**Background**

A rental firm hires out robots by the week to small workshops for machine tending, welding and assembly. It needs a six-axis collaborative robot arm that renters teach by hand. Units are knocked, dragged and re-mounted often, by people who don't own them. About 500 are needed a year. It is a middle-priced product.

**Goals**

- Carry 5 kg at the tool face, gripper included, at any reach, for two shifts a day.
- Reach 1,000 mm from the base axis to the tool's axis, with the tool pointing down.
- Turn every joint at 180°/s.
- Turn the tool at least 300° each way.
- Repeat a position within ±0.1 mm.
- Notice contact with a person and stop.
- Hold the full load in any pose when power fails.

**Constraints**

- Mass at most 32 kg, for two people to lift.
- Joint bodies at most 140 mm in diameter, to work inside machine doors.
- Indoor workshop dust: IP50.
- Nothing between base and tool that can snag.
- A damaged joint can be exchanged without scrapping the arm.
- Mounting plate: six M8 on a 160 mm circle, with two 6 mm pins on the same circle.
- Tool face: four M5 on a 60 mm circle, with two 4 mm pins on the same circle. Tools plug into an M8 four-pole socket at 24 V.
- The existing cabinet gives 48 V DC, 760 W, through one eight-pole M23 plug. Motor, stop and logic supplies are fused separately, with a CAN pair. Its stop button has two channels.
- The maker has a general machine shop with turning, milling, grinding, sheet metal, welding and assembly. Regular suppliers cover castings, forgings, extrusions, plastic and rubber mouldings, sintered parts, circuit boards, heat treatment and coating.

The designer's answer:

**What the stretched arm asks of its shoulder**

The worst pose is the arm level and straight with 5 kg at the tool. The load lies up to 1.11 m from the shoulder axis, so it alone asks 5 × 9.81 × 1.11 = 54 N m. The arm's own mass asks more than that. With it I estimate 168 N m at the shoulder (J2) and 66 N m at the elbow (J3), to be confirmed by weighing. Two shifts a day means that these are continuous torques, so rated figures must cover them, not peaks.

**Links side by side**

Links in one plane would need forked joints, and the forearm could not pass the upper arm. I set them side by side: J2 lies 144.5 mm to one side of the base axis, and the elbow steps back 204 mm. The two tubes then pass with 204 − 41 − 36.5 = 126.5 mm between them, and the elbow passes the upper arm's flange with 204 − 53.5 − 50 = 100.5 mm. ISO 13854 asks for 100 mm for a hand, so the castings' tolerances must stay within the last 0.5 mm. A step of 165 mm would leave only 87.5 and 61.5 mm, for 3 mm more reach.

Link lengths of 523 and 438 mm, and a wrist offset of 117.6 mm, put the tool axis 1,079 mm from J2. With 58 mm of sideways offset, that is 1,080 mm from the base axis.

Each joint is a closed unit: a barrel for the drive, and a neck at right angles that joins it to a neighbouring link. Three sizes serve six axes, with barrels of 125 mm (J1, J2), 108 mm (J3) and 93 mm (J4 to J6).

**A large gear in a 125 mm barrel**

Strain wave gears give 100:1 in one short stage with a hollow middle. J2 needs size 32, because size 25 is rated at only 87 N m. A ready-made size 32 hat-type unit with its bearing is 142 mm across, over the limit. The cup-type set is 110 mm across. I take that and put a separate crossed roller bearing, 90 × 115 × 13, round the turning cup. J3 gets size 25 in the same way. The wrist needs little torque, so it takes complete size 17 hat-type units, 80 mm across.

J1's bearing carries J2's torque as tilt: 2 × 168 / 0.1025 m = 3.3 kN, or about 3.4 kN with the arm's weight, against a static rating of 47 kN. With a load factor of 1.5 at 15 rpm, its dynamic 17 kN last 60,000 h. The output bearings of J1 to J3 are bought preloaded, since play would show at the tool.

**Motor torque, speed and holding**

Frameless motors sit directly in the housings, with gearing taken at 70 %:

- J1, J2: 2.5 × 100 × 0.7 = 175 N m, against 168 at J2.
- J3: 1.2 × 100 × 0.7 = 84 N m, against 66.
- Wrist: 0.5 × 101 × 0.7 = 35 N m, of which the gear allows 31. The load asks 5 × 9.81 × 0.148 = 7 N m of J4, plus the wrist's own weight.

The large motor is 85 × 26 mm, and its rated torque loads the air gap with 15.7 kPa. That is near what a closed motor can keep up, so this size has no reserve.

Spring-applied brakes on the motor shafts hold 250, 120 and 61 N m at the joints. They work through the gear, so they stay small.

A code ring on the motor and one on the output are read by the same board. The output's 19 bits resolve 0.013 mm at full reach. The difference between the rings, together with motor current, also shows a collision.

**Cast bodies that are also motor frames**

A housing holds the gear seat, a ribbed stator sleeve, a rear chamber and a side neck. Machining it from solid would waste most of the billet. Pressure die casting can't form this closed hollow with drawn steel cores, and 500 arms a year don't repay its tools. I choose gravity die casting in A356 on sand cores, with 5 mm walls up to the elbow and 4 mm in the wrist. On the cup-type joints, the seats of output bearing, gear, front plate and stator are turned in one chucking, because the gear's mesh depends on them.

Upper arm and forearm are tapered castings in the same alloy. J2's peak of 280 N m, taken at the upper arm's thin end (66 mm outside, 55 inside), gives 19 MPa, or 38 with a notch factor of 2, against about 60 in fatigue for A356-T6. With that temper, still to be specified, strength is not the issue there, and the section serves stiffness.

Round internal parts are turned from bar or tube: 6061 for plates, 7075 for the output flanges of J1 to J5, 42CrMo4 for shafts and nuts. Wrist caps and the elbow's cover are moulded ABS, light and cheap to replace after a knock. The large joints have flat turned caps.

**The shoulder seam**

J1's neck meets J2's output flange where both sides are closed. An outer flange with M5 heads round the 123 mm neck would use up the whole 140 mm with no edge round the heads. Plain radial screws would leave the face unclamped.

Instead, three steel jaws lie in pockets of the flange. Six M5 screws draw them out against a 45° groove in the neck, which wedges the faces together. At 7 kN a screw I estimate 32 kN of clamping after friction. On a face of 100 mm outside and 72 mm inside, it opens at 32 × 19 mm = 608 N m, against 280. J2's peak twists the face with 280 N m, against 32 × 0.25 × 43 = 344 N m of friction. Three 8 mm pins set the angle.

The wrist's seams are sized for the gear's peak of 70 N m. There, eight radial M3 screws do: 4 × 70 / (8 × 0.08) = 440 N on the most loaded one, against 5 mm² × 600 MPa = 3 kN in shear. Stretched rubber bands cover them.

**Wires through the middle**

Outside cables would be torn off. Each joint has a 12 mm steel tube through its motor shaft, with a 9 mm sleeved bore. In J1 to J5, four 16 AWG wires and two thin cables run through it, in sections that plug into each joint's drive board. Grommets in the boards grip the harness wires, so pull and twist end before the plug.

J1 to J5 let the wires twist, and how long they last needs a test. J6 turns 360° each way, so there a capsule slip ring carries logic power and CAN to the tool.

Motor power feeds only the half bridges. The stop supply feeds brakes and gate drivers, so opening it kills the motors and drops all brakes, whatever the software does.

**Building and opening a joint**

The stator goes in from the front and the brake plate from the rear, then the shaft, front plate and gear from the front. Brake, encoders and board follow from the rear, and each joint is run in on the bench. In J1 to J3 the cup is meshed with its ring while still round, and the pair then slides over the wave generator.

The links are then screwed together with the harness threaded at each step. The elbow has an opening at 45°, which gives access to both of its screw circles. Rubber cuffs, slit to open round the tubes, then go over the screw heads on the flanges of upper arm and forearm. A joint leaves the arm by its seam screws and plugs, once the cuffs over those screws are off. Inside, ring nuts instead of press fits hold wave generators and code rings, at the price of a peg socket.

**Check against the brief**

- 5 kg, continuous: to be tested. On paper the torque fits, 168 N m of 175 with the load at the tool face. The 4 % margin is the arm's weakest point. If weighing uses it up, the arm must get lighter. The load table therefore derates a long gripper: a load centred 150 mm beyond the tool face may weigh 5 × 1.11 / 1.23 = 4.5 kg. Motor heating is to be tested, and the gears' life worked out for two shifts.
- Reach: met, 1,080 mm.
- 180°/s: missed when lifting at full stretch. J1 to J3 reach it at 3,000 rpm. The wrist would reach only 178°/s at that speed, so its motors are wound for 30 × 101 = 3,030 rpm. Lifting at full stretch, J2 would take 168 × 3.14 / 0.7 = 754 W before motor losses, so the controller slows it there. Will the buyer accept the slower lift, which the cabinet's 760 W imposes?
- Tool turn: met, 360° each way.
- Teaching by hand: to be tested. The tool end has a teach button, but the force to guide each joint through its gear isn't known.
- Knocks and dragging: not shown. A blow's load on the output bearings must be worked out.
- ±0.1 mm: to be tested.
- Contact stop: to be tested, against the force limits for people. This includes a hand between J6's cap and the forearm, which can meet: the cap comes within 117.6 − 97 = 20.6 mm of the axis of a tube 57 mm thick. Full reach at 180°/s means 3.14 × 1.08 = 3.4 m/s, too fast for them, as 5 kg alone then carry 29 J. Near people the controller therefore limits the tool's speed, to 250 mm/s until that test sets the figure, which lengthens cycles.
- Holding without power: met, 250 N m against 168 at J2, 120 against 66 at J3, and 61 against an estimated 15 at most in the wrist.
- Mass: 28.6 kg estimated, under 32; to be weighed.
- Joint diameter: met, 125 mm at most.
- IP50: to be tested. The joints' caps, the elbow's cover and the base cover have gaskets, and the outputs of J1 to J3 have lip seals. The base cover's recess is 6 mm deep to take its gasket, which keeps the screw heads 6 − 1 − 1.5 − 3 = 0.5 mm inside the foot's face. The wrist's outputs have no seat for a lip seal. There a foam ring with a PTFE face, 60 × 67 mm, fills the 4 mm between output flange and bearing, inside the screw heads. Pressed with as much as 65 kPa on 700 mm², or 45 N, it drags with 45 × 0.5 × 0.032 = 0.7 N m, against 31 − 15 = 16 N m to spare. Its wear is to be tested too.
- Nothing to snag: met. The cables all run inside. The cap heads on the flanges of upper arm and forearm stand 4 to 5 mm proud, so split rubber cuffs round the tubes bury them under 3 mm of rubber. The cuffs' pockets grip the heads.
- Joint exchange: met, by 12 screws at the base, 6 at the shoulder, 10 and 8 on the upper arm, and 8 at each seam beyond.
- Mounting, tool and cabinet interfaces: met, with six M8 and two 6 mm pin holes on 160 mm, four M5 and two 4 mm on 60 mm, the 24 V M8 socket, and an eight-pole M23 for three supplies and CAN. One stop channel opens the stop supply, the other the motor supply.
- Middle price: not costed, which must be done before release. Six gear sets and about 400 fasteners weigh on it.

Among the output bearings of J1 to J3, J3's has the least reserve, with an estimated static safety of about 3 when J1 starts at its peak. The shoulder clamp rests on hand sums and needs a load test.

The tests and sums named above and the buyer's word on the slower lift hold up the release of the model that follows.

design.py (build123d, millimetres) builds the pieces and their assembly, and ends with product, the parts list, where each made piece names the folder of its shop programs. Its other words: bodies: what moves as one, the first standing still; joins: how the copies of a body hold; joints: a tree, each at 0 in the pose drawn; couples: gears, screws, belts and cables; cables: drawn only; order: each copy with the way it comes from, and how far; show: about six seconds of the product at work; stands: false if it is held, hung or bolted down; mounted: what a wall, door or bench holds; yearly: how many are made in a year; spec: the ratings, loads, sizes and flows of such a product; drives: what moves each axis; tools: tool points with their payload; unit: two parts of one bought reducer or screw; tolerances: datums, sizes and fits that matter, by piece. Part 1 of 4:

FILE: design.py
"""Six-axis collaborative arm: 5 kg payload, 1,000 mm class."""
import functools
import math
from collections import namedtuple
from dataclasses import dataclass, replace

from build123d import *


# ---------------------------------------------------------------- axes and pose
SHOULDER_HEIGHT, SHOULDER_OFFSET = 146, 144.5
UPPER_LINK, ELBOW_OFFSET, FORE_LINK, WRIST_OFFSET = 523, 204, 438, 117.6  # the elbow passes the upper arm's flange with room for a hand
UPPER_LEAN, FORE_LEAN = 35, 40

# ---------------------------------------------------------------- fits and holes
SEAM = 0.5  # running gap between two links
FIT = 0.04  # play of a pilot or a bonded seat, off the shaft
GEAR_FIT = 0.02  # the same for the pilots that centre a reducer and its output bearing, finished to H7/g6
TIGHT = 0.01  # interference of a bearing ring that turns; the bearings have C3 play
DOWEL_GRIP = 0.02  # a dowel's tight hole is reamed so much under
DOWEL_PLAY = 0.03  # and its free hole so much over
PIN_POSITION, PILOT_POSITION = 0.02, 0.03  # the zones that pin holes and pilots lie in, at shoulder and collar
LEAD = 0.5  # lead-in chamfer
EDGE = 0.4  # cut edges that a hand meets are broken
STOCK = 1.5  # on the machined faces of castings
WALL, LIGHT_WALL = 5, 4  # cast walls, up to the elbow and beyond it
GASKET_T, GASKET_GAP, STOP_R = 1, 0.8, 3.3  # each cover but the base's seats on stops beside its screws
FOAM_T = 1.2  # the ABS covers squeeze closed-cell foam by a third, which takes 40 N a screw
PITCH = {3: 0.5, 4: 0.7, 5: 0.8, 6: 1, 8: 1.25}
CLEARANCE = {3: 3.4, 4: 4.5, 5: 5.5, 6: 6.6, 8: 9}
REAMING = 0.1  # left on the diameter for a reamer
SUNK_HEAD = 2.24  # ISO 10642 head, in screw diameters

# A circle of holes. kind: clear, sunk, plain, blind, tap, blind tap, ream or blind ream.
Holes = namedtuple("Holes", "kind d pcd angles depth")
# A ring nut with four slots in its face, for a peg socket. One with a land bears only inside that diameter.
Nut = namedtuple("Nut", "bore d pitch height slot_w slot_h land", defaults=(None,))


def around(count, first=0):
    return tuple(first + 360 * k / count for k in range(count))


def polar(radius, angle):
    return radius * math.cos(math.radians(angle)), radius * math.sin(math.radians(angle))


def spots(holes):
    return [polar(holes.pcd / 2, angle) for angle in holes.angles]


def mate(holes, kind, depth):
    """The same circle of holes in the mating piece."""
    return holes._replace(kind=kind, depth=depth)


def tight(holes):
    """The hole that a dowel is pressed into."""
    return holes._replace(d=holes.d - DOWEL_GRIP)


def free(holes):
    """The hole that a pressed-in dowel slides into."""
    return holes._replace(d=holes.d + DOWEL_PLAY)


# ---------------------------------------------------------------- the drive stack
# A joint's z runs from the housing's output face to its cap; its neck points along +x.
# The stack, from wave generator to drive board, counts its z from the joint's setback.
SPLINE_Z, PLATE_T = -5, 4  # back of an output flange's disc; the front plate's flange
WAVE_HUB, NOSE_L = 11, 3
SEAL_Z, FRONT_BEARING_Z = 24, 29
STACK_END, WINDING_H, WINDING_GAP = 61, 3, 0.5
ROTOR_HUB_D, ROTOR_RIM, ROTOR_WEB = 36, 5, 5  # the rotor of J1 and J2 is a bell, whose rim reaches over the brake plate's hub
REAR_BEARING_Z, PILOT_Z, SEAT_END = 63, 65, 67
BRAKE_Z, BRAKE_END, DISC_Z, DISC_T = 73, 87, 74.6, 2.8
RING_Z, SHAFT_END, RING_D = 87.5, 92, 40
LOWER_PILLAR, PILLAR_STUD, BOARD_T, READ_GAP = 20, 5, 1.6, 1
READER_Z = BRAKE_Z + LOWER_PILLAR
BEARING_BORE, BEARING_D, BEARING_W = 25, 37, 7  # 6805
TUBE_BEARING_D, TUBE_BEARING_W = 18, 4  # 6701
SEAL_D, SEAL_W, TUBE_SEAL_D, TUBE_SEAL_W = 32, 4, 16, 3
TUBE_SEAL_BACK = 3  # inside the shaft's nose, so that the lip runs on the tube's hard land, 4 or more from its bonded seat
ABUTMENT_D, SHAFT_WAY_D, HUB_D, SPRING_H = 34, 27, 43, 1.5
SHAFT_BORE, END_D, BRAKE_SEAT_D, SHOULDER_D, ROTOR_BORE, COLLAR_D, COLLAR_T = 14, 22, 24, 28, 30, 33, 1.5
SEAL_LAND_D = 24.9  # 25 h11, as the lip seal asks; the front bearing passes over it without touching
DISC_SQUARE, DISC_PLAY = 22.5, 0.25  # the brake disc floats on the shaft's square; its play is under 0.04 degrees at the joint
NOSE_FLAT, BRAKE_FLAT = 10, (DISC_SQUARE - DISC_PLAY) / 2  # from the axis
TUBE_D, TUBE_BORE, TUBE_Z, TUBE_END, TUBE_CONE = 12, 9, -11, 100.5, (93, 95)
SHAFT_NUT, TUBE_NUT = Nut(END_D, 28, 0.5, 2.5, 2.5, 0.8), Nut(11, 16, 0.5, 2.5, 2.5, 0.8)  # they clamp wave generator and code rings
RACE_Z, RACE_THREAD, RUN_OUT = 8, 4, 1  # the crossed roller bearings of J1 to J3 lie behind a ring nut, which carries the output's lip seal
OUTPUT_SEAL_Z, OUTPUT_SEAL_W = 3, 4
CLAMP_T, CLAMP_PILOT, CLAMP_FLARE, CLAMP_BORE = 10, 4, 2, 16.5  # the tapped disc inside a cup, which clamps its boss
CUP_SCREW_Z, WELL_D, FLANGE_HUB_Z = -5, 54, -18  # the cup's screws are driven from outside, in a well of the output flange
HOLDER_D, HOLDER_T, HOLDER_PILOT, HOLDER_GROOVE_Z = 68, 2.5, 4.5, FLANGE_HUB_Z + 1.2  # the tube holder shuts that well
HOLDER_NOSE_D, HOLDER_END, HOLDER_BORE, HOLDER_FLARE = 16, 11, 10, 6
HOLDER_HOLES = Holes("blind tap", 3, 62, around(3), 7)
CORD, GROOVE_W, GROOVE_H = 1.5, 2, 1.15  # the O-rings of the grease rooms, squeezed by 23 %
RATIO = 100  # with the circular spline held; one more with the flexspline held
PILLAR_ANGLES, RIB_ANGLES = around(3, 60), around(4, 45)
MOTOR_ANGLE, TUBE_ANGLE, ENCODER_ANGLE, BRAKE_ANGLE = 150, 208, 244, 274  # the ways that their leads take
BOARD_BORE, BOARD_FLAT, BOARD_HOLE, BOARD_RIM, PLUG_INSET = 16, 4, 3.2, 3, 7
WIRE_D, BEND, WIRE_GAP = 1.8, 7, 2.7  # the harness: one wire, the radius of its bends, and its middle off the brake plate's rim
GRIP_D, GRIP_PITCH, GROMMET_D, GROMMET_LIP, GROMMET_GRIP = 1.6, 2.4, 18, 0.8, 0.3
BRIDGE_ANGLE, BRIDGE_PCD, BRIDGE_W, BRIDGE_FOOT = 90, 92, 22, 7  # the heat bridge under the MOSFETs of J1 and J2
PAD_X, PAD_L, PAD_T, PAD_GAP = 21, 19, 2, 1.6
DOWEL_L, DOWEL_IN = 8, 4.5
KEY_PIN_D, KEY_PIN_L, KEY_PIN_ANGLE = 2, 10, MOTOR_ANGLE + 180  # a spring pin, half in the housing and half in the stator's notch, turns the leads to their slot
CHANNEL_W, CHANNEL_H = 15, 5.5  # for the motor's leads, down the brake's side
LEAD_SLOT_W, LEAD_ROOM_W, LEAD_ROOM_Z, CORNER_R = 9, 20, 69.5, 2.5  # their open slot in the brake plate, over a room above the end turns
EDGING_T, EDGING_L = 0.7, 12  # the grommet strip that lines the slot
SLIP_D, SLIP_L, SLIP_STUB_D, SLIP_STUB_L, SLIP_Z = 12.5, 20, 5, 6, TUBE_END + 0.5  # J6's capsule slip ring, at the end of its cable tube

# A plug on a board: its middle lies r from the point (x, 0), toward angle. entry: its wires come from above (0), from outside (1) or from that point (-1).
Plug = namedtuple("Plug", "r angle width depth height entry pegs x", defaults=(0, (), 0))
UPRIGHT, LYING = (7.4, 17), (17.6, 7.4)  # a mated Micro-Fit: depth and height
PEG_D, PEG_BACK = 3, 3.5  # the pegs of a lying header, behind the middle of the mated pair
HARNESS_W, MOTOR_W, ENCODER_SIZE, BRAKE_SIZE = 15.6, 12.6, (13.2, 4.2, 7.3), (5.9, 4.5, 8)


@dataclass(frozen=True)
class Rear:
    """Motor shaft, brake, encoder reader and drive board; the three arm joints share one set of sizes, the wrist another."""
    name: str
    setback: float
    wave_end: float
    plate_z: float
    stack: float
    brake_d: float
    brake_pcd: float
    pillar_pcd: float
    upper_pillar: float
    board_d: float
    harness_plug: Plug
    neck_angle: float
    motor_plug: Plug

    wave_z = property(lambda s: s.wave_end - WAVE_HUB)
    nose_z = property(lambda s: s.wave_z - NOSE_L)
    tube_seal_z = property(lambda s: s.nose_z + TUBE_SEAL_BACK)
    slot_x = property(lambda s: s.brake_d / 2 - CHANNEL_H + 1)
    stack_z = property(lambda s: STACK_END - s.stack)
    board_z = property(lambda s: READER_Z + BOARD_T + s.upper_pillar)
    brake_holes = property(lambda s: Holes("tap", 3, s.brake_pcd, around(3, 90), BRAKE_Z - PILOT_Z))
    pillar_holes = property(lambda s: Holes("tap", 3, s.pillar_pcd, PILLAR_ANGLES, BRAKE_Z - PILOT_Z))
    neck_plug = property(lambda s: s.harness_plug._replace(angle=s.neck_angle, x=(s.board_d - BOARD_BORE) / 2 - BOARD_RIM))
    encoder_plug = property(lambda s: Plug(s.board_d / 2 - PLUG_INSET, ENCODER_ANGLE, *ENCODER_SIZE))
    brake_plug = property(lambda s: Plug(s.board_d / 2 - PLUG_INSET, BRAKE_ANGLE, *BRAKE_SIZE))
    plugs = property(lambda s: (s.harness_plug, s.neck_plug, s.motor_plug, s.encoder_plug, s.brake_plug))


ARM = Rear("arm", setback=14, wave_end=22, plate_z=23, stack=23, brake_d=66, brake_pcd=58, pillar_pcd=74, upper_pillar=8, board_d=82,
           harness_plug=Plug(26, TUBE_ANGLE, HARNESS_W, *LYING, -1, (-2.35, 2.35)), neck_angle=220, motor_plug=Plug(23.5, MOTOR_ANGLE, MOTOR_W, *LYING, 1, (0,)))
WRIST = Rear("wrist", setback=0, wave_end=10, plate_z=21.5, stack=13, brake_d=56, brake_pcd=49, pillar_pcd=64, upper_pillar=25, board_d=72,
             harness_plug=Plug(15, TUBE_ANGLE, HARNESS_W, *UPRIGHT), neck_angle=242, motor_plug=Plug(20, MOTOR_ANGLE, MOTOR_W, *UPRIGHT))


@dataclass(frozen=True)
class Size:
    """One size of joint."""
    name: str
    d: float
    length: float
    wall: float
    cap_h: float
    cap_holes: Holes
    rear_bore: float
    ring_d: float  # the reducer's ring that is screwed to the housing
    ring_w: float
    ring_holes: Holes
    dish: float  # how far the front plate's flange, and the gears with it, lie behind its hub
    brim_ring: float  # the O-ring between grease room and motor
    mesh_d: float
    spline_holes: Holes  # between the reducer and the output flange
    stator_d: float
    rotor_d: float
    overhang: float  # how far stator and magnets reach past the rotor's seat
    coils: int
    coil_bore: float  # inside and outside of the end turns
    coil_d: float
    lead_r: float  # where the motor's leads leave the winding
    lead_layers: int  # leads to a phase
    plate_pcd: float
    flange_d: float
    flange_z: float
    dowel: Holes
    rear: Rear

    plate_z = property(lambda s: s.rear.plate_z + s.dish)
    gear_end = property(lambda s: s.plate_z + s.rear.setback)
    shoulder_z = property(lambda s: s.gear_end + PLATE_T)
    floor_z = property(lambda s: s.shoulder_z + s.ring_holes.depth + UNDER_THREAD)
    stack = property(lambda s: s.rear.stack + s.overhang)
    motor_end = property(lambda s: STACK_END + s.overhang)
    stack_end = property(lambda s: s.motor_end + s.rear.setback)
    coil_room = property(lambda s: (s.coil_bore - 2 * WINDING_GAP, s.coil_d + 2 * WINDING_GAP))
    seat_end = property(lambda s: SEAT_END + s.rear.setback)
    lip_d = property(lambda s: s.stator_d - 4)
    plate_d = property(lambda s: s.rear_bore - 1)
    socket_depth = property(lambda s: -s.flange_z - SEAM)
    cap_top = property(lambda s: s.length + s.cap_h)
    plate_holes = property(lambda s: Holes("blind tap", 3, s.plate_pcd, RIB_ANGLES, 8))
    key_pin = property(lambda s: Holes("blind", KEY_PIN_D, s.stator_d + 0.2, (KEY_PIN_ANGLE,), KEY_PIN_L))


@dataclass(frozen=True)
class HatSize(Size):
    """With a hat-type unit: its flexspline and the outer ring of its bearing are held, and its circular spline turns."""
    hat_t: float  # the flexspline's brim
    spline_d: float
    o_ring: float

    ring_z = property(lambda s: s.gear_end - s.hat_t - s.ring_w)


@dataclass(frozen=True)
class CupSize(Size):
    """With a cup-type set, which is a size stronger in the same bore: its circular spline is held, and the output bearing lies round the turning cup."""
    cup_l: float  # from the boss to the circular spline's front
    boss_d: float
    boss_t: float
    boss_bore: float
    wave_w: float
    room_d: float  # what the cup needs to flex in
    race_d: float  # bore, outside and width of the output bearing
    race_seat_d: float
    race_w: float
    land_d: float  # bore and outside of the output's lip seal
    seal_d: float
    plate_spigot: float  # carries the front plate's O-ring into the stator's bore, where the shoulder has no land for it inside the screws

    ring_z = property(lambda s: s.gear_end - s.ring_w)
    boss_z = property(lambda s: s.ring_z - s.cup_l)
    clamp_z = property(lambda s: s.boss_z + s.boss_t + CLAMP_T)
    race_end = property(lambda s: RACE_Z + s.race_w)
    brim_groove_z = property(lambda s: s.plate_z + PLATE_T + (1 if s.plate_spigot else -GROOVE_H))
    outer_nut = property(lambda s: Nut(s.land_d + 2 * SEAM, s.race_seat_d + 2, 1, RACE_Z, 6, 1.5))
    inner_nut = property(lambda s: Nut(s.race_d, s.land_d + 4, 1, 3.5, 6, 1.2, s.land_d))
    plate_dowel = property(lambda s: Holes("blind ream", 4, s.ring_d - 8, (s.ring_holes.angles[1] / 2,), DOWEL_IN))


# J1 carries 168 N m of tilt as it turns: 3.4 kN on a bearing of C 17 kN and C0 47 kN, which lasts 60,000 h at 15 rpm with a load factor of 1.5.
LARGE = CupSize("large", d=125, length=127, wall=WALL, cap_h=6, cap_holes=Holes("blind tap", 3, 114, around(6), 9), rear_bore=104,
                ring_d=110, ring_w=14, ring_holes=Holes("blind tap", 5, 100, around(16), 13.5), dish=7, brim_ring=88, mesh_d=81.5, spline_holes=Holes("tap", 8, 40, around(8), CLAMP_T),
                cup_l=28, boss_d=52, boss_t=3.2, boss_bore=26, wave_w=12, room_d=86,  # size 32
                race_d=90, race_seat_d=115, race_w=13, land_d=96, seal_d=106, plate_spigot=0,  # ISO dimension series 18
                stator_d=85, rotor_d=62, overhang=3, coils=18, coil_bore=65, coil_d=77,  # 85 x 26: its rated 2.5 N m ask 15.7 kPa of the air gap
                lead_r=35.5, lead_layers=2, plate_pcd=94, flange_d=110, flange_z=-13, dowel=Holes("blind ream", 4, 99, (0,), DOWEL_IN), rear=ARM)
MEDIUM = CupSize("medium", d=108, length=127, wall=WALL, cap_h=11, cap_holes=Holes("blind tap", 3, 97, RIB_ANGLES, 9), rear_bore=88,
                 ring_d=85, ring_w=10, ring_holes=Holes("blind tap", 4, 75, around(16), 10), dish=0, brim_ring=65, mesh_d=63, spline_holes=Holes("tap", 6, 30, around(8), CLAMP_T),
                 cup_l=24, boss_d=40, boss_t=3, boss_bore=20, wave_w=9, room_d=68,  # size 25
                 race_d=80, race_seat_d=96, race_w=8, land_d=84, seal_d=91, plate_spigot=4.5,
                 stator_d=68, rotor_d=45, overhang=0, coils=12, coil_bore=49, coil_d=63,
                 lead_r=30.5, lead_layers=1, plate_pcd=78, flange_d=90, flange_z=-13, dowel=Holes("blind ream", 4, 82, (22.5,), DOWEL_IN), rear=ARM)
SMALL = HatSize("small", d=93, length=112, wall=LIGHT_WALL, cap_h=41, cap_holes=Holes("blind tap", 3, 82, RIB_ANGLES, 9), rear_bore=76,
                ring_d=80, ring_w=15, ring_holes=Holes("blind tap", 3, 74, around(12), 10), dish=0, brim_ring=64, mesh_d=43, spline_holes=Holes("clear", 3, 54, around(16), 7),
                hat_t=3, spline_d=60, o_ring=45,  # size 17
                stator_d=60, rotor_d=38, overhang=0, coils=12, coil_bore=44.4, coil_d=55,
                lead_r=26, lead_layers=1, plate_pcd=67, flange_d=80, flange_z=-12, dowel=Holes("blind ream", 4, 72, (100,), DOWEL_IN), rear=WRIST)
BRIDGE_HOLES = Holes("tap", 3, BRIDGE_PCD, (BRIDGE_ANGLE - 7, BRIDGE_ANGLE + 7), BRAKE_Z - SEAT_END)

# ---------------------------------------------------------------- couplings between the links
BASE_HOLES = Holes("blind tap", 4, LARGE.dowel.pcd, around(12, 15), 9.5)
ELBOW_HOLES = Holes("blind tap", 4, MEDIUM.dowel.pcd, around(8), 9.5)
# Radial screws through a neck into the flange: size, angles, distance from the neck's end, thread depth, radius of the heads' tops.
Radial = namedtuple("Radial", "d angles back depth head_r")
# The shoulder: three jaws lie in pockets of J2's flange. A pair of screws draws each out against the 45 degree flank of a groove in the neck, so that it wedges
# the flange onto the socket's floor. Six screws of 7 kN on greased wedges clamp it with 32 kN: the face opens at 600 N m of bending, and J1's peak gives 280.
# The dry face carries 340 N m of J2's torque by friction (0.25). Three pins clock it, and would take the peak alone with 2.2 kN each.
JAW_ANGLES, JAW_SPREAD = around(3, 75), 15
JAW_L, JAW_W, JAW_BACK, JAW_BITE, JAW_WEDGE, JAW_TRAVEL, JAW_PLAY = 48, 10, 42, 2, 2.5, 2.5, 0.2
JAW_ROOM, JAW_SCREW_WAY, NECK_WALL = 0.5, 6.4, 12  # round a jaw in its groove; the holes that let its screws follow it
SHOULDER_PIN_L, SHOULDER_PINS = 16, Holes("blind ream", 8, 86, around(3, JAW_ANGLES[0] - 60), 9)
SHOULDER_FLANGE = replace(LARGE, name="shoulder", flange_d=100, flange_z=FLANGE_HUB_Z, dowel=SHOULDER_PINS)
SHOULDER_RADIAL = Radial(5, tuple(angle + side * JAW_SPREAD for angle in JAW_ANGLES for side in (-1, 1)), 8, 10, 61.1)  # three pairs with painted heads
JAW_R, JAW_Z = SHOULDER_FLANGE.flange_d / 2 + JAW_BITE, -SHOULDER_RADIAL.back - JAW_W / 2  # z from the neck's end
WEDGE_Z = JAW_Z + JAW_W - JAW_WEDGE
WRIST_RADIAL = Radial(3, around(8, 22.5), 4.5, 7, 44.3)  # under the bands
Band = namedtuple("Band", "bore seat_d d width")  # moulded 2 % under its seat
ELBOW_BAND, WRIST_BAND = Band(102.8, 105, 110, 10), Band(87.2, 89, 93, 9)

# A housing's neck: height of its axis, length, diameter at the barrel's axis and at its end, cored bore, socket, and the ledge behind the end face.
Housing = namedtuple("Housing", "size neck_z neck_l root_d neck_d bore_d socket_d socket_depth ledge dowel holes radial band mark barrel_mark", defaults=(None,) * 5)
BASE_HOUSING = Housing(LARGE, 65, 84, 120, 123, 72, SHOULDER_FLANGE.flange_d, SHOULDER_FLANGE.socket_depth, 28, mate(SHOULDER_PINS, "blind ream", 12),
                       radial=SHOULDER_RADIAL, mark=270, barrel_mark=90)
SHOULDER_HOUSING = Housing(LARGE, 60, 87, 115, 115, 85, 88, 5, 19, Holes("blind ream", 4, 102, (270,), DOWEL_IN), Holes("blind tap", 5, 102, around(10), 11), mark=90, barrel_mark=270)
ELBOW_HOUSING = Housing(MEDIUM, 63, 59, 103, 107, 67, 70, 5, 18, Holes("blind ream", 4, 86, (90,), DOWEL_IN), Holes("blind tap", 5, 86, around(8, 22.5), 10), mark=270, barrel_mark=90)
WRIST_HOUSING = Housing(SMALL, 56, WRIST_OFFSET - 56 - SEAM, 89, 92, 63, SMALL.flange_d, SMALL.socket_depth, 17, SMALL.dowel, radial=WRIST_RADIAL, band=WRIST_BAND, mark=270, barrel_mark=270)
BLEND_R, RIB_W, BOSS_R, BOSS_L, UNDER_THREAD = 3, 9, 5.5, 13, 4.5
PLUG_WAY_W = 22  # through the ledge of J3's neck, for the harness with its plug on
MARK_W, MARK_L, MARK_PAST_BAND = 1.6, 7, 4  # cast marks across the upper arm's seams and beside the wrist's bands
# Each turning seam has a pair of zero marks on its far side, which meet with the arm straight up and J5 at 90; base and tool ring have theirs milled
FLUTE_D, FLUTE_OFF, FLUTE_L = 2, 0.3, 5

# ---------------------------------------------------------------- base
FOOT_D, FOOT_H, FLARE_R, FLARE_TOP = 190, 13, 60, 66
BASE_H = SHOULDER_HEIGHT - BASE_HOUSING.neck_z - SEAM
FOOT_HOLES, POCKET_D = Holes("clear", 8, 160, around(6), 13), 21
FOOT_PINS = Holes("blind ream", 6, FOOT_HOLES.pcd, around(2, 30), 8)  # for a round and a diamond pin in the table
BASE_ROOM_D, BASE_BORE, LEDGE_T = 128, 89, 8
LEDGE_Z = BASE_H - LARGE.socket_depth - LEDGE_T
PORT_Z, PORT_D, PORT_Y = 32, 48, 90  # the boss of the receptacle
PORT_BORE, PORT_DEPTH, PORT_FACE_D, PORT_FACE_Y = 20, 35, 39, 87  # the pigtail's plug passes through
PORT_FLANGE, PORT_FLANGE_T, PORT_PILOT, PORT_HOLES = 28, 3, 10, Holes("blind tap", 3, 32, around(4, 45), 8)  # the square flange of an M23 receptacle
COVER_D, COVER_T, COVER_Z, COVER_HOLES = 145, 1.5, 6, Holes("blind tap", 3, 137, around(6, 30), 8)
COVER_R = COVER_D / 2 + 0.5  # its recess
COVER_HEAD_Z = COVER_Z - GASKET_T - COVER_T  # the face under its screw heads
EARTH_HOLE, CLIP_HOLE = (Holes("tap", 4, BASE_HOLES.pcd, (angle,), LEDGE_T) for angle in (30, 180))
BASE_PLUG, CLIP_T, CLIP_W, CLIP_REACH = Plug(0, 0, HARNESS_W, 25, 7.4, 1), 1.5, 9, 15  # between the pigtail and J1's harness, in a clip under the ledge

# ---------------------------------------------------------------- upper arm, elbow, forearm
SPIGOT_H, UPPER_WALL = 4, 6
UPPER_L = UPPER_LINK - SHOULDER_HOUSING.neck_l - ELBOW_HOUSING.neck_l
UPPER_D0, UPPER_D1, UPPER_T0, UPPER_T1 = 82, 66, 7, 22  # tube and flanges, at the shoulder and at the elbow
ELBOW_X = ELBOW_OFFSET - ELBOW_HOUSING.neck_z - SEAM
ELBOW_Z, ELBOW_D, ELBOW_BLEND, ELBOW_CUT = 96, 100, 5, 8
ELBOW_BORE, ELBOW_SEATS = 71, (92, 89)  # way for the harness; the faces under the screw heads
DOME_PLANE = Plane((ELBOW_CUT, 0, ELBOW_CUT), x_dir=(-1, 0, 1), z_dir=(-1, 0, -1))
# The dome's rows: height, half length, half width.
DOME_ROWS = ((0, 85, 52), (10, 75, 51), (20, 65, 48), (30, 54, 43), (39, 42, 35), (46, 29, 24), (50, 17, 14), (51.5, 8, 6.5))
DOME_ROOM_ROWS = ((-1, 82.5, 49.6), (10, 71.5, 48.5), (20, 61.5, 45.3), (30, 50.3, 40), (38, 39, 32.5), (44, 27, 22.5), (47.5, 16.5, 13.5), (49, 8, 6.5))
DOME_SCREWS, DOME_SEAT, DOME_THREAD = [(x, y) for x in (-47, 43) for y in (-37, 37)], 5, 9  # the dome fits one way round only
FORE_D0, FORE_D1, FORE_T0, FORE_T1, FORE_FLARE = 73, 57, 15, 6, 10
FORE_SPIGOT, FORE_FLANGE = 68, 83
COLLAR_END = 75  # from J4's axis
COLLAR_H = COLLAR_END - WRIST_HOUSING.neck_l
FORE_L = FORE_LINK - ELBOW_Z - COLLAR_END + FORE_T1
FORE_HOLES, FORE_DOWEL = Holes("blind tap", 4, 80, around(8), 9.5), Holes("blind ream", 4, 80, (22.5,), DOWEL_IN)
COLLAR_HOLES, COLLAR_BORE = Holes("blind tap", 4, 73, around(8), 9.5), 50
COLLAR_DOWEL = Holes("blind ream", 4, 73, (22.5,), DOWEL_IN)

# ---------------------------------------------------------------- caps and tool end
CAP_WALL, CAP_EDGE, CAP_DRAFT, CAP_SEAT, CAP_SPIGOT = 2.5, 2, 0.7, 3.2, 2
CAP_WELL_D = 6.5  # DIN 974-1 counterbore for M3
TOOL_END, TOOL_FACE, TOOL_ROOM_D = -33, -33.5, 68
TOOL_D, TOOL_SEAM_Z, TOOL_SEAM_W, TOOL_SEAM_H = 89, -11, 0.6, 0.4  # the fine seam round the ring is a turned groove
TOOL_T, TOOL_RIM, TOOL_POCKET_D, TOOL_WAY_W, TOOL_WAY_H = 12.5, 4, 49, 28, 3.5  # two ways for the plugs leave four pads over the blind threads
TOOL_HOLES, TOOL_PINS = Holes("blind tap", 5, 60, around(4, 45), 9), Holes("blind ream", 4, 60, around(2), 6)
TOOL_SCREWS, TOOL_DOWEL = Holes("blind tap", 4, 77, around(6, 15), 9.5), Holes("blind ream", 4, 77, (165,), DOWEL_IN)
FITTING_Z, FITTING_D, FITTING_R, FITTING_THREAD, FITTING_PITCH = -21.5, 14, 44, 10, 1
SOCKET_ANGLE, BUTTON_ANGLE = 0, 270
TOOL_PILLARS, TOOL_PILLAR, TOOL_BOARD_D = Holes("blind tap", 3, 36, (90, 225, 315), 4.6), 5, 62
# JST GH plugs of five, four and two poles, so that no lead fits another's header
TOOL_FEED_PLUG, TOOL_SOCKET_PLUG, TOOL_BUTTON_PLUG = (Plug(22, angle, width, 7, 4.3, entry) for angle, width, entry in ((180, 9.5, -1), (-SOCKET_ANGLE, 8.2, 1), (-BUTTON_ANGLE, 5.8, 1)))

LOW = (Align.CENTER, Align.CENTER, Align.MIN)
HIGH = (Align.CENTER, Align.CENTER, Align.MAX)


# ================================================================ features
def profile(corners, plane=Plane.XZ):
    """Half section of a round piece. A corner is (r, z), or (r, z, c) with a chamfer c or, if negative, a radius."""
    with BuildSketch(plane) as sketch:
        with BuildLine():
            Polyline(*[corner[:2] for corner in corners], close=True)
        make_face()
        for r, z, size in (corner for corner in corners if len(corner) == 3):
            vertex = sketch.vertices().sort_by_distance((r, z, 0))[0]
            chamfer(vertex, size) if size > 0 else fillet(vertex, -size)
    return sketch.sketch


def ring(bore, d, z0, z1, edge=0, plane=Plane.XZ):
    """Half section of a plain ring, with broken edges if edge is given."""
    corners = [(bore / 2, z0), (d / 2, z0), (d / 2, z1), (bore / 2, z1)]
    return profile([(*corner, edge) if edge and corner[0] else corner for corner in corners], plane)


def along(face):
    """The plane that holds half sections about a face's normal."""
    return Plane(face.origin, x_dir=face.x_dir, z_dir=-face.y_dir)


def normal(face):
    return Axis(face.origin, face.z_dir)


def seats(holes, z=0, up=True):
    """A place at each hole, on a face that looks up or down."""
    return [Location((x, y, z), (0 if up else 180, 0, 0)) for x, y in spots(holes)]


def outward(radius, z, angles):
    """Places round a cylinder that look away from its axis."""
    return [Rot(0, 0, angle) * Location((radius, 0, z), (0, 90, 0)) for angle in angles]


def radial_seats(r):
    return outward(r.head_r, -r.back, r.angles)


def drill_at(places, kind, d, depth):
    """Holes of one kind in the part that is being built."""
    with Locations(*places):
        if kind == "sunk":
            CounterSinkHole(CLEARANCE[d] / 2, SUNK_HEAD * d / 2, depth, 90)
        else:
            Cylinder((CLEARANCE[d] if kind == "clear" else d) / 2, depth, align=HIGH, mode=Mode.SUBTRACT)
        if kind == "blind":
            with Locations((0, 0, -depth)):  # the point of the drill
                Cone(0, d / 2, 0.3 * d, align=HIGH, mode=Mode.SUBTRACT)
        if kind == "blind tap":
            Cylinder((d - PITCH[d]) / 2, depth + 2 * PITCH[d], align=HIGH, mode=Mode.SUBTRACT)
        if kind == "blind ream":
            pilot_r = round(d - REAMING, 1) / 2
            Cylinder(pilot_r, depth + 0.6, align=HIGH, mode=Mode.SUBTRACT)
            with Locations((0, 0, -depth - 0.6)):  # the point of the drill
                Cone(0, pilot_r, 0.6 * pilot_r, align=HIGH, mode=Mode.SUBTRACT)


def drill(holes, z=0, up=True, face=Plane.XY):
    drill_at([face.location * seat for seat in seats(holes, z, up)], holes.kind, holes.d, holes.depth)


def zero_mark(face, d, angle, band=None):
    """A V groove that runs back from an end face, or from under its band, along the outside."""
    middle = MARK_L - MARK_PAST_BAND - band.width if band else 0
    with Locations(face.location * Rot(0, 0, angle) * Location((d / 2, 0, middle), (0, 0, 45))):
        Box(MARK_W, MARK_W, 2 * MARK_L, mode=Mode.SUBTRACT)


def milled_mark(d, z):
    """A flute that runs down from a rim, on its +y side."""
    with Locations((0, d / 2 + FLUTE_OFF, z)):
        Cylinder(FLUTE_D / 2, FLUTE_L, align=HIGH, mode=Mode.SUBTRACT)


def cross_slots(d, z, width, depth):
    """Two slots at right angles, across the top of a ring."""
    with Locations(Location((0, 0, z), 0), Location((0, 0, z), 90)):
        Box(d + 2, width, depth, align=HIGH, mode=Mode.SUBTRACT)


# ================================================================ joint housings
def neck_face(h):
    return Plane((h.neck_l, 0, h.neck_z), x_dir=(0, 0, 1), z_dir=(1, 0, 0))


@functools.cache
def housing_skin(h):
    """Barrel and neck as cast, running on past their end faces."""
    with BuildPart() as skin:
        with Locations((0, 0, h.neck_z)):
            Cylinder(h.size.d / 2, h.size.length + 40, rotation=(0, 0, 180))
        face, past = neck_face(h), 10
        end_r = (h.neck_d + (h.neck_d - h.root_d) * past / h.neck_l) / 2
        revolve(profile([(0, -h.neck_l), (h.root_d / 2, -h.neck_l), (end_r, past), (0, past)], along(face)), normal(face))
        fillet(skin.edges().filter_by(GeomType.BSPLINE), BLEND_R)
        zero_mark(face, h.neck_d, h.mark, h.band)
        zero_mark(Plane.XY, h.size.d, h.barrel_mark)
    return skin.part


@functools.cache
def housing_core(h, prints=25):
    """The cored hollow: reducer well, stator sleeve on four ribs, rear chamber with the cap's bosses, and the neck"""
    s, face = h.size, neck_face(h)
    chamber_r, sleeve_r, floor_z = s.d / 2 - s.wall, s.stator_d / 2 + s.wall + 0.5, s.floor_z
    with BuildPart() as core:
        revolve(profile([(0, floor_z), (chamber_r, floor_z, -3), (chamber_r, s.length + prints), (0, s.length + prints)]), Axis.Z)
        if s is LARGE:
            hollow_r = h.root_d / 2 - WALL - 2
            revolve(profile([(0, -h.neck_l), (hollow_r, -h.neck_l), (hollow_r, -h.ledge, -4), (0, -h.ledge)], along(face)), normal(face))
            split(bisect_by=Plane.XY.offset(floor_z))
        else:
            revolve(ring(h.bore_d, s.d, -h.ledge, 0, plane=along(face)), normal(face), mode=Mode.SUBTRACT)
        revolve(ring(0, h.bore_d, -h.neck_l, prints, plane=along(face)), normal(face))
        if h is BASE_HOUSING:
            socket_r, floor = h.socket_d / 2 - STOCK, STOCK - h.socket_depth
            revolve(profile([(0, floor), (socket_r, floor, -3), (socket_r, prints), (0, prints)], along(face)), normal(face))
        if h is ELBOW_HOUSING:
            mouth_x, sill, top = h.neck_l - h.socket_depth - 1, h.neck_z + h.bore_d / 2, h.neck_z + s.d / 2 + 1
            extrude(profile([(0, h.neck_z), (mouth_x, h.neck_z), (mouth_x, sill + 1), (chamber_r, sill + 9), (chamber_r - 2, top), (0, top)]), PLUG_WAY_W / 2, both=True)
        revolve(profile([(0, 0), (s.d / 2 - 2, 0), (s.d / 2 - 2, floor_z, -2), (sleeve_r, floor_z, -3), (sleeve_r, s.seat_end + STOCK), (0, s.seat_end + STOCK)]), Axis.Z, mode=Mode.SUBTRACT)
        with BuildSketch(Plane.XY.offset(floor_z - 1)):
            with PolarLocations(s.d / 2, len(RIB_ANGLES), RIB_ANGLES[0]):
                Rectangle(s.d, RIB_W)
        extrude(amount=s.seat_end + STOCK - floor_z + 1, mode=Mode.SUBTRACT)
        for x, y in spots(s.cap_holes):
            boss = Plane((x, y, s.length), x_dir=(x, y, 0), z_dir=(0, 0, 1))
            revolve(profile([(0, -BOSS_L - 3), (BOSS_R, -BOSS_L - 3, -4), (BOSS_R, prints), (0, prints)], along(boss)), normal(boss), mode=Mode.SUBTRACT)
        well_r, bore_r = s.ring_d / 2 - STOCK, s.lip_d / 2 - 1
        revolve(profile([(0, -prints), (well_r, -prints), (well_r, s.shoulder_z - STOCK, -3), (bore_r, s.shoulder_z - STOCK, -2), (bore_r, s.seat_end + 5), (0, s.seat_end + 5)]), Axis.Z)
        if isinstance(s, CupSize):
            race_r = s.race_seat_d / 2 - STOCK
            revolve(profile([(0, -prints), (race_r, -prints), (race_r, s.race_end - STOCK, -2), (0, s.race_end - STOCK)]), Axis.Z)
    return core.part


def gear_well(s):
    """The bores from the output face to the stator's shoulder"""
    ring_r = s.ring_d / 2
    front = [(ring_r + LEAD, 0), (ring_r, LEAD)]
    if isinstance(s, CupSize):
        nut, race_r, way_r = s.outer_nut, s.race_seat_d / 2, s.flange_d / 2 + 0.3
        core_r = (nut.d - nut.pitch) / 2
        front = [(core_r, 0), (core_r, RACE_THREAD + RUN_OUT), (race_r, RACE_Z - GROOVE_W), (race_r, s.race_end), (way_r, s.race_end),
                 (way_r, s.ring_z - 3), (ring_r, s.ring_z)]
    return [*front, (ring_r, s.shoulder_z), (s.stator_d / 2 + LEAD, s.shoulder_z), (s.stator_d / 2, s.shoulder_z + LEAD), (s.stator_d / 2, s.stack_end), (s.lip_d / 2, s.stack_end)]


def housing(h):
    s, face = h.size, neck_face(h)
    with BuildPart() as part:
        add(housing_skin(h))
        split(bisect_by=Plane.XY)
        split(bisect_by=Plane.XY.offset(s.length), keep=Keep.BOTTOM)
        split(bisect_by=face, keep=Keep.BOTTOM)
        add(housing_core(h), mode=Mode.SUBTRACT)
        # Seats of reducer, stator, brake plate and cap
        revolve(profile([(0, 0), *gear_well(s), (s.lip_d / 2, s.seat_end), (s.rear_bore / 2, s.seat_end), (s.rear_bore / 2, s.length), (0, s.length)]), Axis.Z, mode=Mode.SUBTRACT)
        if isinstance(s, CupSize):
            Cylinder(s.outer_nut.d / 2, RACE_THREAD, align=LOW, mode=Mode.SUBTRACT)
            drill(free(s.plate_dowel), s.shoulder_z, up=False)
        drill(s.ring_holes, s.shoulder_z, up=False)
        drill(s.plate_holes, s.seat_end)
        drill(s.key_pin, s.seat_end)
        drill(s.cap_holes, s.length)
        socket(face, h.socket_d, h.socket_depth)
        if h.band:
            band_seat(face, h.band)
        if h is BASE_HOUSING:
            jaw_groove(face)
            drill_at([face.location * place for place in radial_seats(h.radial)], "plain", JAW_SCREW_WAY, NECK_WALL)
        if h.radial:
            drill(free(h.dowel), -h.socket_depth, face=face)
            drill_at([face.location * place for place in radial_seats(h.radial)], "sunk", h.radial.d, 8)
        else:
            drill(free(h.dowel), face=face)
            drill(h.holes, face=face)
    return part.part


def socket(face, d, depth):
    """A bored socket with its lead-in."""
    revolve(profile([(0, 0), (d / 2 + LEAD, 0), (d / 2, -LEAD), (d / 2, -depth), (0, -depth)], along(face)), normal(face), mode=Mode.SUBTRACT)


def jaw_groove(face):
    """Round the shoulder's socket; the jaws bear on the flank toward its mouth."""
    r, flank_z, back, depth = JAW_R + JAW_ROOM, WEDGE_Z - JAW_ROOM, JAW_Z - JAW_ROOM, JAW_WEDGE + JAW_ROOM
    revolve(profile([(r - depth, back), (r, back), (r, flank_z), (r - depth, flank_z + depth)], along(face)), normal(face), mode=Mode.SUBTRACT)


def band_seat(face, band):
    revolve(ring(band.seat_d, band.d + 4, -band.width, 0, plane=along(face)), normal(face), mode=Mode.SUBTRACT)


def make_base_housing():
    return housing(BASE_HOUSING)


def make_shoulder_housing():
    return housing(SHOULDER_HOUSING)


def make_elbow_housing():
    return housing(ELBOW_HOUSING)


def make_wrist_housing():
    return housing(WRIST_HOUSING)


# ================================================================ base
PORT_FACE = Plane((0, PORT_FACE_Y, PORT_Z), x_dir=(1, 0, 0), z_dir=(0, 1, 0))
BASE_SEAT_D = 108  # the face under the screw heads


@functools.cache
def base_casting():
    foot_r, top_r = FOOT_D / 2, LARGE.d / 2
    with BuildPart() as casting:
        with BuildSketch(Plane.XZ):
            with BuildLine():  # rim and waist have draft
                Polyline((top_r + 0.4, FLARE_TOP), (top_r - 0.1, BASE_H + STOCK), (0, BASE_H + STOCK), (0, -STOCK), (foot_r, -STOCK), (foot_r - 0.5, FOOT_H - 1))
                RadiusArc((foot_r - 0.5, FOOT_H - 1), (foot_r - 2.5, FOOT_H + 2), -3.5)
                RadiusArc((foot_r - 2.5, FOOT_H + 2), (top_r + 0.4, FLARE_TOP), FLARE_R + 4)
            make_face()
        revolve(axis=Axis.Z)
        with BuildSketch(Plane.XZ.offset(-PORT_Y - 2)) as boss:
            with BuildLine():
                Polyline((-PORT_D / 2, PORT_Z), (-PORT_D / 2 - 1, 5), (PORT_D / 2 + 1, 5), (PORT_D / 2, PORT_Z))
                ThreePointArc((PORT_D / 2, PORT_Z), (0, PORT_Z + PORT_D / 2 - 1), (-PORT_D / 2, PORT_Z))
            make_face()
        lump = extrude(amount=PORT_Y / 2, mode=Mode.PRIVATE)
        add(lump.split(Plane((0, PORT_Y, PORT_Z), z_dir=(0, *polar(1, 2))), Keep.BOTTOM))
        revolve(profile([(0, -STOCK), (BASE_ROOM_D / 2, -STOCK), (BASE_SEAT_D / 2 + 2, LEDGE_Z - STOCK, -3), (BASE_BORE / 2 - STOCK, LEDGE_Z - STOCK),
                         (BASE_BORE / 2 - STOCK - 0.5, LEDGE_Z + LEDGE_T + STOCK), (LARGE.flange_d / 2 - STOCK - 0.5, LEDGE_Z + LEDGE_T + STOCK, -3),
                         (LARGE.flange_d / 2 - STOCK, BASE_H + STOCK), (0, BASE_H + STOCK)]), Axis.Z, mode=Mode.SUBTRACT)
    return casting.part


def make_base():
    with BuildPart() as part:
        add(base_casting())
        split(bisect_by=Plane.XY)
        split(bisect_by=Plane.XY.offset(BASE_H), keep=Keep.BOTTOM)
        socket(Plane.XY.offset(BASE_H), LARGE.flange_d, LARGE.socket_depth)
        for r, z, way in ((FOOT_D / 2 - EDGE, 0, 1), (LARGE.d / 2 - EDGE, BASE_H, -1)):  # both rims are broken
            revolve(profile([(r, z), (r + 1, z), (r + 1, z + way)]), Axis.Z, mode=Mode.SUBTRACT)
        revolve(profile([(0, 0), (COVER_R + EDGE, 0), (COVER_R, EDGE), (COVER_R, COVER_Z), (BASE_SEAT_D / 2, COVER_Z), (BASE_SEAT_D / 2, LEDGE_Z),
                         (BASE_BORE / 2, LEDGE_Z), (BASE_BORE / 2, BASE_H), (0, BASE_H)]), Axis.Z, mode=Mode.SUBTRACT)
        with Locations(*seats(FOOT_HOLES, FOOT_HOLES.depth)):
            Cylinder(POCKET_D / 2, BASE_H, align=LOW, mode=Mode.SUBTRACT)
        drill(FOOT_HOLES, FOOT_HOLES.depth)
        drill(FOOT_PINS, up=False)
        milled_mark(LARGE.d, BASE_H)
        drill(mate(BASE_HOLES, "clear", LEDGE_T), LEDGE_Z + LEDGE_T)
        drill(free(LARGE.dowel), LEDGE_Z + LEDGE_T)
        drill(EARTH_HOLE, LEDGE_Z + LEDGE_T)
        drill(CLIP_HOLE, LEDGE_Z + LEDGE_T)
        drill(COVER_HOLES, COVER_Z, up=False)
        with Locations(PORT_FACE):
            Cylinder(PORT_FACE_D / 2, 10, align=LOW, mode=Mode.SUBTRACT)
            Cylinder(PORT_BORE / 2, PORT_DEPTH, align=HIGH, mode=Mode.SUBTRACT)
        drill(PORT_HOLES, face=PORT_FACE)
    return part.part


def make_base_cover():
    with BuildPart() as part:
        Cylinder(COVER_D / 2, COVER_T, align=LOW)
        drill(mate(COVER_HOLES, "clear", COVER_T), COVER_T)
    return part.part


def make_base_gasket():
    with BuildPart() as part:
        revolve(ring(BASE_ROOM_D, COVER_D, 0, GASKET_T), Axis.Z)
        drill(mate(COVER_HOLES, "clear", GASKET_T), GASKET_T)
    return part.part


# ================================================================ upper arm, elbow, forearm
UPPER_TOP = Plane((0, 0, UPPER_L), x_dir=(1, 0, 0), z_dir=(0, 0, -1))  # the elbow housing's neck face
ROOT_R, ROOT_LAND, FORE_LAND = 3, 3.5, 2.5  # the blend of a tube into its flange


def upper_arm_section():
    r0, r1, low, high = UPPER_D0 / 2, UPPER_D1 / 2, UPPER_T0, UPPER_L - UPPER_T1
    a, b = SHOULDER_HOUSING, ELBOW_HOUSING
    return [(r0 - UPPER_WALL, -SPIGOT_H), ((a.socket_d - FIT) / 2, -SPIGOT_H, LEAD), ((a.socket_d - FIT) / 2, 0), (a.neck_d / 2, 0), (a.neck_d / 2, low, 1),
            (r0 + ROOT_LAND + STOCK, low), (r0 + ROOT_LAND, low + STOCK), (r0, low + STOCK, -ROOT_R),
            (r1, high - STOCK, -ROOT_R), (r1 + ROOT_LAND, high - STOCK), (r1 + ROOT_LAND + STOCK, high),
            (b.neck_d / 2, high, 1), (b.neck_d / 2, UPPER_L), ((b.socket_d - FIT) / 2, UPPER_L), ((b.socket_d - FIT) / 2, UPPER_L + SPIGOT_H, LEAD), (r1 - UPPER_WALL, UPPER_L + SPIGOT_H)]


def make_upper_arm():
    with BuildPart() as part:
        revolve(profile(upper_arm_section()), Axis.Z)
        for h, face, thickness in ((SHOULDER_HOUSING, Plane.XY, UPPER_T0), (ELBOW_HOUSING, UPPER_TOP, UPPER_T1)):
            drill(mate(h.holes, "clear", thickness), up=False, face=face)
            zero_mark(face, h.neck_d, h.mark)
        drill(tight(mate(SHOULDER_HOUSING.dowel, "ream", UPPER_T0)), up=False)
        drill(tight(ELBOW_HOUSING.dowel), up=False, face=UPPER_TOP)
    return part.part


# The elbow's origin is where the forearm's axis (z) meets J3's (x).
ELBOW_FACE = Plane((ELBOW_X, 0, 0), x_dir=(0, 0, 1), z_dir=(1, 0, 0))
FORE_FACE = Plane.XY.offset(ELBOW_Z)
LUG_R, LUG_L, SEAT_W = 4.5, 13, 6


@functools.cache
def elbow_skin():
    """The two limbs as cast, running on past their three faces."""
    with BuildPart() as skin:
        revolve(ring(0, MEDIUM.d, -ELBOW_X - 90, 10, plane=along(ELBOW_FACE)), Axis.X)
        revolve(ring(0, ELBOW_D, 0, ELBOW_Z + 10), Axis.Z)
        fillet(skin.edges().filter_by(GeomType.BSPLINE), ELBOW_BLEND)
        zero_mark(ELBOW_FACE, MEDIUM.d, -ELBOW_HOUSING.barrel_mark, ELBOW_BAND)
    return skin.part

@functools.cache
def elbow_core(prints=25):
    """The cored hollow, with a ledge at each end and four lugs for the dome"""
    ledge_x, ledge_z = -MEDIUM.socket_depth - LEDGE_T - 1, ELBOW_Z - LEDGE_T - 1
    room_x, room_z, bore_z = MEDIUM.d / 2 - WALL, ELBOW_D / 2 - WALL, FORE_SPIGOT / 2 - STOCK
    with BuildPart() as core:
        revolve(profile([(0, -2 * ELBOW_X), (room_x, -2 * ELBOW_X), (room_x, ledge_x, -3), (ELBOW_BORE / 2, ledge_x), (ELBOW_BORE / 2, STOCK - MEDIUM.socket_depth),
                         (MEDIUM.flange_d / 2 - STOCK, STOCK - MEDIUM.socket_depth, -3), (MEDIUM.flange_d / 2 - STOCK, prints), (0, prints)], along(ELBOW_FACE)), Axis.X)
        revolve(profile([(0, -ELBOW_Z), (room_z, -ELBOW_Z), (room_z, ledge_z, -3), (bore_z, ledge_z), (bore_z, ELBOW_Z + prints), (0, ELBOW_Z + prints)]), Axis.Z)
        split(bisect_by=DOME_PLANE.offset(prints / 2), keep=Keep.BOTTOM)
        for x, y in DOME_SCREWS:
            with BuildSketch(DOME_PLANE.offset(STOCK)):
                with Locations((x, y + math.copysign(10, y))):
                    SlotCenterToCenter(20, 2 * LUG_R, rotation=90)
            extrude(amount=-LUG_L - STOCK, mode=Mode.SUBTRACT)
    return core.part


def make_elbow():
    ledge_x, ledge_z = -MEDIUM.socket_depth - LEDGE_T, ELBOW_Z - LEDGE_T
    with BuildPart() as part:
        add(elbow_skin())
        for face in (ELBOW_FACE, FORE_FACE, DOME_PLANE):
            split(bisect_by=face, keep=Keep.BOTTOM)
        add(elbow_core(), mode=Mode.SUBTRACT)
        socket(ELBOW_FACE, MEDIUM.flange_d, MEDIUM.socket_depth)
        band_seat(ELBOW_FACE, ELBOW_BAND)
        socket(FORE_FACE, FORE_SPIGOT, LEDGE_T)
        revolve(ring(0, ELBOW_SEATS[0], ledge_x - SEAT_W, ledge_x, plane=along(ELBOW_FACE)), Axis.X, mode=Mode.SUBTRACT)
        revolve(ring(0, ELBOW_SEATS[1], ledge_z - SEAT_W, ledge_z), Axis.Z, mode=Mode.SUBTRACT)
        drill(mate(ELBOW_HOLES, "clear", LEDGE_T), -MEDIUM.socket_depth, face=ELBOW_FACE)
        drill(free(MEDIUM.dowel), -MEDIUM.socket_depth, face=ELBOW_FACE)
        drill(mate(FORE_HOLES, "clear", LEDGE_T), ELBOW_Z)
        drill(free(FORE_DOWEL), ELBOW_Z)
        drill_at([DOME_PLANE.location * Pos(x, y) for x, y in DOME_SCREWS], "blind tap", 3, DOME_THREAD)
    return part.part


def dome_outline(height, half_length, half_width):
    """The rim of the elbow's opening, where the slanted face cuts both limbs, drawn in to a row's size."""
    _, length, width = DOME_ROWS[0]
    limbs = ((1, ELBOW_D / 2, range(-72, 73, 24)), (-1, MEDIUM.d / 2, range(-100, 101, 20)))
    rim = [(side * math.sqrt(2) * (ELBOW_CUT + polar(r, a)[0]), side * polar(r, a)[1]) for side, r, angles in limbs for a in angles]
    steps = [0]
    for a, b in zip(rim, rim[1:] + rim[:1]):
        steps.append(steps[-1] + math.dist(a, b))
    return Face(Wire([Edge.make_spline([(x * half_length / length, y * half_width / width, height) for x, y in rim], periodic=True, parameters=steps)]))


DOME_WELL_D, DOME_BOSS_D = 6.2, 10  # the screws' wells


@functools.cache
def dome_skin():
    """The dome's outside, less the screws' wells."""
    with BuildPart() as skin:
        loft([dome_outline(*row) for row in DOME_ROWS])
        split(bisect_by=Plane.XY.offset(GASKET_GAP))
        with Locations(*DOME_SCREWS):
            Cylinder(STOP_R, GASKET_GAP, align=LOW)
        with Locations(*[(x, y, DOME_SEAT) for x, y in DOME_SCREWS]):
            Cone(DOME_WELL_D / 2, DOME_WELL_D / 2 + 0.6, 35, align=LOW, mode=Mode.SUBTRACT)
            Cylinder(CLEARANCE[3] / 2, DOME_SEAT, align=HIGH, mode=Mode.SUBTRACT)
    return skin.part


@functools.cache
def dome_room():
    """The dome's inside, less the bosses round the wells"""
    with BuildPart() as room:
        loft([dome_outline(*row) for row in DOME_ROOM_ROWS])
        with Locations(*[(x, y, -2) for x, y in DOME_SCREWS]):
            Cone(DOME_BOSS_D / 2, DOME_BOSS_D / 2 + 0.7, 40, align=LOW, mode=Mode.SUBTRACT)
    return room.part


def make_elbow_dome():
    with BuildPart() as part:
        add(dome_skin())
        add(dome_room(), mode=Mode.SUBTRACT)
    return part.part


def make_elbow_gasket():
    _, length, width = DOME_ROWS[0]
    with BuildPart() as part:
        with BuildSketch():
            add(dome_outline(0, length - 1, width - 0.5))
            add(dome_outline(0, length - 6, width - 5), mode=Mode.SUBTRACT)
            for x, y in DOME_SCREWS:
                with Locations((x, y + math.copysign(2, y))):
                    SlotCenterToCenter(4, DOME_BOSS_D, rotation=90)
            add(dome_outline(0, length - 1.2, width - 0.7), mode=Mode.INTERSECT)
            with Locations(*DOME_SCREWS):
                Circle(STOP_R + 0.1, mode=Mode.SUBTRACT)
        extrude(amount=FOAM_T)
    return part.part


FORE_TOP = Plane((0, 0, FORE_L), x_dir=(-1, 0, 0), z_dir=(0, 0, -1))  # the floor of the collar's recess


def forearm_section():
    r0, r1, high = FORE_D0 / 2, FORE_D1 / 2, FORE_L - FORE_T1
    return [(r0 - WALL, -SPIGOT_H), ((FORE_SPIGOT - FIT) / 2, -SPIGOT_H, LEAD), ((FORE_SPIGOT - FIT) / 2, 0), (ELBOW_D / 2, 0, EDGE), (ELBOW_D / 2, FORE_T0 - 1, -3),
            (r0, FORE_T0 + 1, -FORE_FLARE), (r1, high - STOCK, -2), (r1 + FORE_LAND, high - STOCK), (r1 + FORE_LAND + STOCK, high),
            ((FORE_FLANGE - FIT) / 2, high, EDGE), ((FORE_FLANGE - FIT) / 2, FORE_L, LEAD), (r1 - LIGHT_WALL, FORE_L)]


def make_forearm():
    with BuildPart() as part:
        revolve(profile(forearm_section()), Axis.Z)
        drill(FORE_HOLES, up=False)
        drill(tight(FORE_DOWEL), up=False)
        drill(mate(COLLAR_HOLES, "clear", FORE_T1), up=False, face=FORE_TOP)
        drill(free(mate(COLLAR_DOWEL, "ream", FORE_T1)), up=False, face=FORE_TOP)
    return part.part


def collar_section():
    """z = 0 is the end of J4's neck; the forearm's flange lies in the recess."""
    spigot_r, end, floor = (SMALL.flange_d - FIT) / 2, -SMALL.socket_depth, COLLAR_H - FORE_T1
    return [(COLLAR_BORE / 2, end, 1), (spigot_r, end, LEAD), (spigot_r, 0.2), (SMALL.d / 2, 0.2, EDGE), (SMALL.d / 2, COLLAR_H, -CAP_EDGE),
            (FORE_FLANGE / 2, COLLAR_H, LEAD), (FORE_FLANGE / 2, floor), (COLLAR_BORE / 2, floor)]


def radial_threads(s, radial, neck_end):
    drill_at(outward(s.flange_d / 2, neck_end - radial.back, radial.angles), "blind tap", radial.d, radial.depth)


def make_collar():
    with BuildPart() as part:
        revolve(profile(collar_section()), Axis.Z)
        drill(COLLAR_HOLES, COLLAR_H - FORE_T1)
        drill(tight(COLLAR_DOWEL), COLLAR_H - FORE_T1)
        drill(tight(SMALL.dowel), -SMALL.socket_depth, up=False)
        radial_threads(SMALL, WRIST_RADIAL, 0)
    return part.part


def band(b):
    """The bore is as moulded; stretched on, the band is 2 % larger all over"""
    with BuildPart() as part:
        revolve(ring(b.bore, b.d, -b.width, 0), Axis.Z)
    return part.part


def make_elbow_band():
    return band(ELBOW_BAND)


def make_wrist_band():
    return band(WRIST_BAND)


# A rubber cuff over the screw heads on a flange: the tube that it goes round, the land at the tube's root, the cuff's outside, and the screws.
Cuff = namedtuple("Cuff", "tube_d land d holes")
CUFF_COVER, CUFF_SLIT = 3, 0.5  # rubber over the heads; the slit that lets it open


def cuff(c):
    """z = 0 is the flange's face. Bore and pockets are moulded a little under size, so that they grip tube and heads."""
    top, bore_r, root_r = c.holes.d + CUFF_COVER, c.tube_d / 2 - GROMMET_GRIP, c.tube_d / 2 + c.land + STOCK
    with BuildPart() as part:
        revolve(profile([(root_r, 0), (c.d / 2, 0), (c.d / 2, top, -CAP_EDGE), (bore_r, top), (bore_r, root_r - bore_r)]), Axis.Z)
        drill_at(seats(c.holes, up=False), "plain", SCREW_HEAD[c.holes.d][0] - GROMMET_GRIP, c.holes.d)
        with Locations(Rot(0, 0, c.holes.angles[0] + 180 / len(c.holes.angles))):  # between two heads
            Box(c.d, CUFF_SLIT, top, align=(Align.MIN, Align.CENTER, Align.MIN), mode=Mode.SUBTRACT)
    return part.part


def make_arm_foot_cuff():
    return cuff(Cuff(UPPER_D0, ROOT_LAND, SHOULDER_HOUSING.neck_d, SHOULDER_HOUSING.holes))


def make_arm_head_cuff():
    return cuff(Cuff(UPPER_D1, ROOT_LAND, ELBOW_HOUSING.neck_d, ELBOW_HOUSING.holes))


def make_collar_cuff():
    return cuff(Cuff(FORE_D1, FORE_LAND, SMALL.d - 2 * CAP_EDGE, COLLAR_HOLES))


# ================================================================ caps and gaskets
def cap_section(s):
    """z = 0 is the housing's rear face."""
    spigot_r, stop_r, ceiling = (s.rear_bore - 0.2) / 2, s.cap_holes.pcd / 2 - STOP_R, s.cap_h - CAP_WALL
    return [(0, ceiling), (spigot_r - 2, ceiling, -1), (spigot_r - 2, -CAP_SPIGOT), (spigot_r, -CAP_SPIGOT, LEAD), (spigot_r, 0), (stop_r, 0), (stop_r, GASKET_GAP),
            (s.d / 2, GASKET_GAP, EDGE), (s.d / 2, s.cap_h, -CAP_EDGE), (0, s.cap_h)]


def flat_cap(s):
    with BuildPart() as part:
        revolve(profile(cap_section(s)), Axis.Z)
        drill(mate(s.cap_holes, "sunk", s.cap_h), s.cap_h)
    return part.part


def make_cap_large():
    return flat_cap(LARGE)


def make_cap_medium():
    return flat_cap(MEDIUM)


CAP_LEAN = SMALL.cap_h * math.tan(math.radians(CAP_DRAFT))
CAP_FLOOR = SMALL.cap_h - CAP_SEAT - CAP_WALL  # under the screw heads


@functools.cache
def wrist_cap_skin():
    r, top = SMALL.d / 2, SMALL.cap_h
    with BuildPart() as skin:
        revolve(profile([(0, GASKET_GAP), (r, GASKET_GAP), (r - CAP_LEAN, top, -1.5), (0, top)]), Axis.Z)
        with Locations(*seats(SMALL.cap_holes)):
            Cylinder(STOP_R, GASKET_GAP, align=LOW)
        with Locations(*seats(SMALL.cap_holes, top - CAP_SEAT)):
            Cone(CAP_WELL_D / 2, CAP_WELL_D / 2 + 0.1, CAP_SEAT + 1, align=LOW, mode=Mode.SUBTRACT)
        drill(mate(SMALL.cap_holes, "clear", CAP_WALL), top - CAP_SEAT)
    return skin.part


@functools.cache
def wrist_cap_room():
    """The cap's inside, less four hollow pillars for its screws"""
    r, ceiling = SMALL.d / 2 - CAP_WALL, SMALL.cap_h - CAP_WALL
    with BuildPart() as room:
        revolve(profile([(0, 0), (r, 0), (r - CAP_LEAN, ceiling, -1), (0, ceiling)]), Axis.Z)
        with Locations(*seats(SMALL.cap_holes)):
            Cone(3.9, 4.8, ceiling, align=LOW, mode=Mode.SUBTRACT)
            Cone(2.4, 2, CAP_FLOOR, align=LOW)
        Cylinder(r, 1, align=HIGH)
    return room.part
